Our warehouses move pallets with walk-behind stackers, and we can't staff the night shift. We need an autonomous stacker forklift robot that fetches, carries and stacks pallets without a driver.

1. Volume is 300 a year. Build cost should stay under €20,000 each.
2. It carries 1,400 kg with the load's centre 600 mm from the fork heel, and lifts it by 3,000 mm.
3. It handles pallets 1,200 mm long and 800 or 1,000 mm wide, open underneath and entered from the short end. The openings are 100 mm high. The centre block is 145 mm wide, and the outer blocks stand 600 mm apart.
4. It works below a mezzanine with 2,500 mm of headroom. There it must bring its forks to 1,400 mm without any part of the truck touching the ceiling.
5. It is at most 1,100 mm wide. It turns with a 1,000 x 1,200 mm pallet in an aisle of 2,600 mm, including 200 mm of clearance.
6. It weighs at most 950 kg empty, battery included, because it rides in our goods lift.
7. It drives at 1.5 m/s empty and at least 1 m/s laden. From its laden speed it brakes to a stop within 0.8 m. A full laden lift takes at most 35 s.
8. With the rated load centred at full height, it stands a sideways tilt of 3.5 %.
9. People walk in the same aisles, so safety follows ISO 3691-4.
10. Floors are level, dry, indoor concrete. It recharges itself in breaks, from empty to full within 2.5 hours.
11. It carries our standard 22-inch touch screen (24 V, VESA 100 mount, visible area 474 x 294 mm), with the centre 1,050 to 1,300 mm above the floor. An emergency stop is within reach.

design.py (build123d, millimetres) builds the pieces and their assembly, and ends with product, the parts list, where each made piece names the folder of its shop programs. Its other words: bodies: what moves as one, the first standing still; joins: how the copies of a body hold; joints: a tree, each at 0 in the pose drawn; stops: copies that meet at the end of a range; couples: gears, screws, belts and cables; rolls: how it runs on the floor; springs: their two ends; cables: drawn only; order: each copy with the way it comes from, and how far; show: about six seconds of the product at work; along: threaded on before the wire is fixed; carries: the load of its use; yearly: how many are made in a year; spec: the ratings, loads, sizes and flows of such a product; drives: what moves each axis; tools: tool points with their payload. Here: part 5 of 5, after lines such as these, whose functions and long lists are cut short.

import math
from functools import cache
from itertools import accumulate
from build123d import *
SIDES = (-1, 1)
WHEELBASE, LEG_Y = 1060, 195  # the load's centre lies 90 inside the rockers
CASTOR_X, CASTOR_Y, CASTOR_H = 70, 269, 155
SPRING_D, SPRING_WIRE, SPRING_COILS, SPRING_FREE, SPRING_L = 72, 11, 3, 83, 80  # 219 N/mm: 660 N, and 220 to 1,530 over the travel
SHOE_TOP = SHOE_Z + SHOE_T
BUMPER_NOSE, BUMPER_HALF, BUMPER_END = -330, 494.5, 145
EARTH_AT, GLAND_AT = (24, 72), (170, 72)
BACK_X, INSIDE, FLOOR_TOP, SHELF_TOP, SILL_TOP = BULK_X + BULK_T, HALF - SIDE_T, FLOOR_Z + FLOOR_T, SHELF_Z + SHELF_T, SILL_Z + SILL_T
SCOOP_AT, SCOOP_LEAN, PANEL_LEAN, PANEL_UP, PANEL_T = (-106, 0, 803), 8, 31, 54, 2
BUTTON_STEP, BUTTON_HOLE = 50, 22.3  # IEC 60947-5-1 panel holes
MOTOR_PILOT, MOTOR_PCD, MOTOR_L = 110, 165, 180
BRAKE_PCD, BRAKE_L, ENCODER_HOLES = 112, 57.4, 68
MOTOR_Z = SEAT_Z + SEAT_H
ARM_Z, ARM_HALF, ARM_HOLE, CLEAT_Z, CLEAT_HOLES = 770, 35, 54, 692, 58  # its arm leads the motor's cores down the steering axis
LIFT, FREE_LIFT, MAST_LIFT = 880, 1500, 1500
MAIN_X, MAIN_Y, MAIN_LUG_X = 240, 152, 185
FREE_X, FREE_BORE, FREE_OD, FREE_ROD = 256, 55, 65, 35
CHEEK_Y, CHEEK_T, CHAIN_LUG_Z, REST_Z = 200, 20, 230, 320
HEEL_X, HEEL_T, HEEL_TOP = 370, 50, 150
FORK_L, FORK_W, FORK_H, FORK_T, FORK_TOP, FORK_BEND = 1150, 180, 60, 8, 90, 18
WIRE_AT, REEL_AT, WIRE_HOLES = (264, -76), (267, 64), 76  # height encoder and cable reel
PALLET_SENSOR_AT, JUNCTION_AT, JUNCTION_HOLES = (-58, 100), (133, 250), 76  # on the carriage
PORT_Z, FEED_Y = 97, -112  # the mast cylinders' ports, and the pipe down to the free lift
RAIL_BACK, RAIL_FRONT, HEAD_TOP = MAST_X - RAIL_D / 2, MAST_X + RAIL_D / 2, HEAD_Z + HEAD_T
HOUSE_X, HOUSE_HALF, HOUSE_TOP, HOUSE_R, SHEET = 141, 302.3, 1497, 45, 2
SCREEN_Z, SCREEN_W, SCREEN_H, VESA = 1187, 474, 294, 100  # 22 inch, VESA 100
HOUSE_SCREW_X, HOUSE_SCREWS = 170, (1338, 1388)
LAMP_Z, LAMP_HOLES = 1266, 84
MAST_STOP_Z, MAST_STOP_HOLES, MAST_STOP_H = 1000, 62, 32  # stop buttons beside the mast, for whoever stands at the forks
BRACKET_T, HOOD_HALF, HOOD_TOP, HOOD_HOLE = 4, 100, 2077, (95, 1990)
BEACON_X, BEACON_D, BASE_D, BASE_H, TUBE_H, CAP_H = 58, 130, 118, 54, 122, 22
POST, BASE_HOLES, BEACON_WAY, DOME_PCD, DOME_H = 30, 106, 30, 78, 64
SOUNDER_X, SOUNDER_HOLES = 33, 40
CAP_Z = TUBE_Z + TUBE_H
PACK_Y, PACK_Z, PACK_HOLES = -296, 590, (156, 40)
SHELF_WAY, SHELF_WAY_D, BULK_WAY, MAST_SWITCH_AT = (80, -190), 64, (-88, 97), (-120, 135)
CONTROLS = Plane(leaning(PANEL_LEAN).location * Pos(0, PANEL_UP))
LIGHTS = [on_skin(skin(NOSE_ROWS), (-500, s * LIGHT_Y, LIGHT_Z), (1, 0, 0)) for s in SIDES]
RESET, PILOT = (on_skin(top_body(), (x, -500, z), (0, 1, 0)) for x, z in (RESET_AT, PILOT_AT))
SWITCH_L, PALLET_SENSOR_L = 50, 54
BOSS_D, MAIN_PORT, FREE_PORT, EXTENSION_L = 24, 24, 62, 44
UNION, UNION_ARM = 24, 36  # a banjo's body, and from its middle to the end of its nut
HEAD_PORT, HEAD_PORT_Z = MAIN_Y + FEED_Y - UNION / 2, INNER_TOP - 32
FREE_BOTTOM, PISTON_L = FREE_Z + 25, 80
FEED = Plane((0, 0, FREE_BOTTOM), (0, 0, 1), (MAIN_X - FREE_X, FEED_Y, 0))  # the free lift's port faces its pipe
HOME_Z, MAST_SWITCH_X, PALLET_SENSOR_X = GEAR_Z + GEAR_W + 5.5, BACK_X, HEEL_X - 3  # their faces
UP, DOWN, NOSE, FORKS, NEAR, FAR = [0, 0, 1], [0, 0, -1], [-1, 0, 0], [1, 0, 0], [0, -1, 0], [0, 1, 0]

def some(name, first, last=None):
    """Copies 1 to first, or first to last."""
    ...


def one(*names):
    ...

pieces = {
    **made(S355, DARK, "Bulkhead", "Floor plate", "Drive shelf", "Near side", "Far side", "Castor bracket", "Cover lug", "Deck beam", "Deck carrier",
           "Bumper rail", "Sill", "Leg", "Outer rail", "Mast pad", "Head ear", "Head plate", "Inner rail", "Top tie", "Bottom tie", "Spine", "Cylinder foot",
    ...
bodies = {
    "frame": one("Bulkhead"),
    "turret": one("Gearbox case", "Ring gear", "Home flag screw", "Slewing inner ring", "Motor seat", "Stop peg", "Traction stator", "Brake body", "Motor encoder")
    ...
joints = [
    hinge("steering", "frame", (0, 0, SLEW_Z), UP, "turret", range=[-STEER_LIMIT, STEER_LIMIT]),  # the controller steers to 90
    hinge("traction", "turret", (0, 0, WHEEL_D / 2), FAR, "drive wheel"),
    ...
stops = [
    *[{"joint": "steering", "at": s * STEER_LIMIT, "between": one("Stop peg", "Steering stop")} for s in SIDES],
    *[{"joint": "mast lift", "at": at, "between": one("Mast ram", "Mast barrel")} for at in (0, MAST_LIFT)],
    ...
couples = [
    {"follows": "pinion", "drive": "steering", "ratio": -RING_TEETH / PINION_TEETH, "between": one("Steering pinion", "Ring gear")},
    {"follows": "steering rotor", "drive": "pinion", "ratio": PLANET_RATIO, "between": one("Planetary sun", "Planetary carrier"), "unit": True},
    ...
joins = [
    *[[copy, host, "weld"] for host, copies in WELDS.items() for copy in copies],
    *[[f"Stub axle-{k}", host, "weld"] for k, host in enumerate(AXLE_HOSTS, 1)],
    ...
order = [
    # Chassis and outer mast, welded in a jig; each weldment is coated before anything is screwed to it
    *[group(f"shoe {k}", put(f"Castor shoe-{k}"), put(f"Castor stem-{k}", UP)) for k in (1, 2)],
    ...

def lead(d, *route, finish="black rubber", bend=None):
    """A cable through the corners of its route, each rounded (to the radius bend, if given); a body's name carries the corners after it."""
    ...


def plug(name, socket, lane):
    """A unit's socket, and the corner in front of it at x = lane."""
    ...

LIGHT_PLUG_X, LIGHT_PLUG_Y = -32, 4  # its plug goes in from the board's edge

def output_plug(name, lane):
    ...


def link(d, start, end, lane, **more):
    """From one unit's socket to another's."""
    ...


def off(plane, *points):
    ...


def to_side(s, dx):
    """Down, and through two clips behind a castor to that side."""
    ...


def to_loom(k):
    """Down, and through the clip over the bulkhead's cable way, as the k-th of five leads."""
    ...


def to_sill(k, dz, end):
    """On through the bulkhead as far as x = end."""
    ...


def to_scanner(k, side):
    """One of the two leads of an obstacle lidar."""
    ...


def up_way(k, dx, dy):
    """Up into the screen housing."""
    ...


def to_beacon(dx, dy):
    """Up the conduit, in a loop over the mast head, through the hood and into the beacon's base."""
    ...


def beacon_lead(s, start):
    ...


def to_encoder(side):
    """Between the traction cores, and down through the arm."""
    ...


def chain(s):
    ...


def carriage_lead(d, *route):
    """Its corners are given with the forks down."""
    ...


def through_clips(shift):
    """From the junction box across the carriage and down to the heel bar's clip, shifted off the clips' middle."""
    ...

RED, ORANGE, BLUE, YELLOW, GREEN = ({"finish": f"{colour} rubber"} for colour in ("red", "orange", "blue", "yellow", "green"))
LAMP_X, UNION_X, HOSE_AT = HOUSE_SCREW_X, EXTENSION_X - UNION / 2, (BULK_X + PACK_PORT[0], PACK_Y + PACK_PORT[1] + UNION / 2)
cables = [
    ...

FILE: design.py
    carriage_lead(3, *through_clips(-2), (310, -112, PALLET_SENSOR_AT[1]), (302, -90, PALLET_SENSOR_AT[1]), (302, *PALLET_SENSOR_AT),
                  (PALLET_SENSOR_X - PALLET_SENSOR_L, *PALLET_SENSOR_AT)),
    # Ethernet
    lead(5, *plug("switch", "screen", 128), *up_way(1, 0, -4), (180, 60, 1020), (180, 60, SCREEN_Z - 100), **BLUE),
    lead(5, *plug("switch", "navigation", 116), *to_beacon(3, 0), (BEACON_X + BEACON_WAY, 0, HOOD_HOLE[1] - 2), (BEACON_X + BEACON_WAY - 5, 0, CAP_Z + CAP_H)),
    *[lead(5, *plug("switch", f"scanner {k}", lane), *to_scanner(k, -1), **BLUE) for k, lane in enumerate((136, 126, 100), 1)],
    # Stop circuit
    *[lead(5, *plug("safety relay", f"scanner {k}", lane), *to_scanner(k, 1), **YELLOW) for k, lane in enumerate((96, 90, 90), 1)],
    *[lead(4, *plug("safety relay", f"bumper {k}", lane), *to_side(s, -2), (GLAND_AT[0], s * 360, GLAND_AT[1]), (GLAND_AT[0], s * 445, GLAND_AT[1]),
           (GLAND_AT[0], s * 480, 50), (BUMPER_END, s * 480, 50)) for k, s, lane in zip((1, 2), SIDES, (104, 112))],
    lead(5, *plug("safety relay", "stop", 74), *off(CONTROLS, (-BUTTON_STEP, 0, -85), (-BUTTON_STEP, 0, PANEL_T - 47)), **YELLOW),
    # On in series to the stop button on the mast's far side, and below the screen to the near one
    lead(5, *off(CONTROLS, (-BUTTON_STEP, 12, PANEL_T - 47), (-BUTTON_STEP, 12, -85)), (50, 84, 852), (160, 152, 868), (160, 152, 920),
         (HOUSE_SCREW_X + 3, 270, MAST_STOP_Z), (HOUSE_SCREW_X + 3, HOUSE_HALF, MAST_STOP_Z), bend=20, **YELLOW),
    lead(5, (HOUSE_SCREW_X - 3, HOUSE_HALF, MAST_STOP_Z), (HOUSE_SCREW_X - 3, 275, MAST_STOP_Z), (156, 235, MAST_STOP_Z), (156, -235, MAST_STOP_Z),
         (HOUSE_SCREW_X, -275, MAST_STOP_Z), (HOUSE_SCREW_X, -HOUSE_HALF, MAST_STOP_Z), bend=20, **YELLOW),
    *[lead(3, *plug("safety relay", socket, 110), (100, -60, 875), (x, -300, 875), *off(p, (0, 0, -48), (0, 0, z)))
      for socket, p, x, z in (("reset", RESET, 66, -32), ("pilot", PILOT, 112, -20))],
    lead(5, *plug("safety relay", "speed", 110), (98, 10, 772), (98, -8, 794), *to_encoder(-1), **YELLOW),
    link(4, ("safety relay", "angle"), ("steering drive", "angle"), 96, **YELLOW),
    lead(4, *plug("safety relay", "height", 112), *to_sill(0, 0, WIRE_AT[0] - 30), **YELLOW),
    lead(3, *plug("safety relay", "mast", 114), *to_loom(4), (*to_loom(4)[-1][:2], 185), (124, MAST_SWITCH_AT[0], 170), (124, *MAST_SWITCH_AT),
         (MAST_SWITCH_X - SWITCH_L - 10, *MAST_SWITCH_AT), **YELLOW),
    link(4, ("safety relay", "controller"), ("controller", "safety"), 110, **YELLOW),
    *[link(4, ("safety relay", name), (name, "coil"), lane, **YELLOW) for name, lane in (("contactor 1", 108), ("contactor 2", 108))],
    *[link(4, ("safety relay", f"{name} mirror"), (name, "mirror"), lane, **YELLOW) for name, lane in (("contactor 1", 108), ("contactor 2", 100), ("charge contactor", 98))],
    *[link(4, ("safety relay", name), (name, "enable"), lane, **YELLOW) for name, lane in (("steering drive", 108), ("pump drive", 104), ("traction drive", 108))],
    lead(4, *plug("safety relay", "brake", 116), (52, -4, 800), (19, 0, ARM_Z + 35),
         "turret", (19, 0, 705), (40, -22, 685), (40, -22, MOTOR_Z + MOTOR_L + BRAKE_L), **YELLOW),
    # Lights and sounder
    *[lead(3, *output_plug(f"light {k}", 138), (60, s * 115, 700), (-55, s * 120, 700),
           *off(p, *[(-s * LIGHT_PLUG_X, -s * y, z) for y, z in ((50, -22), (28, -12), (LIGHT_PLUG_Y + 3, -12))])) for k, s, p in zip((1, 2), SIDES, LIGHTS)],
    *[lead(4, *output_plug(f"lamp {k + 1}", 138), *up_way(k, 0, 7), (LAMP_X, s * 270, 1100), (LAMP_X, s * 270, LAMP_Z), (LAMP_X, s * HOUSE_HALF, LAMP_Z))
      for k, s in enumerate(SIDES)],
    *[beacon_lead(s, output_plug(f"beacon {k}", 120)) for k, s in enumerate(SIDES, 1)],
    lead(3, *output_plug("sounder", 100), *to_beacon(-4, 0), (SOUNDER_X, 0, HOOD_HOLE[1] - 6), (SOUNDER_X, 0, HEAD_TOP)),
    # Oil: a DN8 hose (EN 857 2SC, least radius 85) to the near mast cylinder; steel pipes 12 x 1.5 to the far one, and from a plunger to the free lift
    lead(15, (*HOSE_AT, PACK_Z - UNION_ARM), (*HOSE_AT, 335), (UNION_X, -MAIN_Y, 215), (UNION_X, -MAIN_Y, PORT_Z + UNION_ARM), bend=90),
    lead(12, *[(UNION_X, s * (MAIN_Y - UNION_ARM), PORT_Z) for s in SIDES], finish="zinc steel"),
    lead(12, "inner mast", (MAIN_X, FEED_Y, HEAD_PORT_Z - UNION_ARM), (MAIN_X, FEED_Y, FREE_BOTTOM), FEED.offset(FREE_PORT).origin + (FREE_X, 0, 0), finish="zinc steel", bend=36),
    *[chain(s) for s in SIDES],
    # The height encoder's wire
    lead(1, (WIRE_AT[0] + 24, WIRE_AT[1], SILL_TOP + 78), "carriage", (WIRE_AT[0] + 24, WIRE_AT[1], CHAIN_LUG_Z + LIFT), finish="steel"),
]

product = {
    "name": "Driverless pallet stacker, 1,400 kg",
    "yearly": 300,
    "pieces": pieces,
    "bodies": bodies,
    "joins": joins,
    "joints": joints,
    "stops": stops,
    "couples": couples,
    "springs": [{"copy": f"Castor spring-{k}", "from": [f"castor shoe {k}", [CASTOR_X, s * CASTOR_Y, SHOE_TOP]],
                 "to": ["frame", [CASTOR_X, s * CASTOR_Y, SHOE_TOP + SPRING_L]]} for k, s in enumerate(SIDES, 1)],
    "drives": [
        # 1.27 N m x 200 x 0.9 at 3,000 rpm
        {"joint": "steering", "by": one("Steering stator", "Steering rotor"), "rated": 230, "peak": 460, "speed": 90},
        # 3.98 N m x 24 x 0.92 at 3,000 rpm: 1.5 m/s
        {"joint": "traction", "by": one("Traction stator", "Traction rotor"), "rated": 88, "peak": 200, "speed": 750, "brake": True},
        # 180 and 200 bar on a 55 bore, halved by the chains to 1,188 mm2; 12 l/min empty, 8.2 laden at 127 bar
        # what holds both lifts is the power pack's check valve, not a brake
        {"joint": "fork lift", "by": one("Free lift barrel", "Free lift ram"), "rated": 21300, "peak": 23700, "speed": 168, "brake": True},
        # the same oil on both plungers of 25, 982 mm2: laden they need 167 bar, so they start when the carriage is at its stop; no axis of its own
        {"joint": "mast lift", "by": one("Mast barrel", "Mast ram"), "rated": 17600, "peak": 19600, "speed": 170, "brake": True}],

    "tools": [{"on": "Fork-1", "at": [HEEL_X + 600, 0, FORK_TOP + LIFT], "payload_kg": 1400}],
    "carries": [{"on": some("Fork", 2), "newtons": 13730}],
    "rolls": {"along": FORKS, "driven_by": "traction",
              "wheels": [["traction", "Drive tyre-1"], *[[f"castor wheel {k}", f"Castor wheel-{k}"] for k in (1, 2)], *[[f"load roller {k}", f"Load roller-{k}"] for k in (1, 2, 3, 4)]]},
    "cables": cables,
    "order": order,
    "show": [
        {"move": {"traction": 150}, "seconds": 0.8},
        {"move": {"fork lift": FREE_LIFT - LIFT}, "seconds": 0.8},
        {"move": {"mast lift": MAST_LIFT}, "seconds": 1.2},
        {"move": {"traction": -150}, "seconds": 0.8},
        {"move": {"mast lift": 0}, "seconds": 1},
        {"move": {"fork lift": -LIFT}, "seconds": 1.2},
        {"move": {"steering": 90}, "seconds": 0.7},
        {"move": {"steering": 0, "fork lift": 0}, "seconds": 0.8}],
    "spec": {"grams": 740000, "size": [None, 989, 2226], "volts": 24, "ip": 20, "mates": [["Screen tray-1", "VESA 100"]],
             "work": [{"drive": lift, "by": "fluid", "out": lift, "travel": stroke, "newtons": 13730, "rated": rated}
                      for lift, stroke, rated in (("fork lift", FREE_LIFT, 21300), ("mast lift", MAST_LIFT, 17600))],
             "loads": [{"on": f"Fork-{k}", "newtons": 6865, "way": DOWN, "at": [HEEL_X + 600, s * LEG_Y + 50, FORK_TOP + LIFT]} for k, s in enumerate(SIDES, 1)]},
}
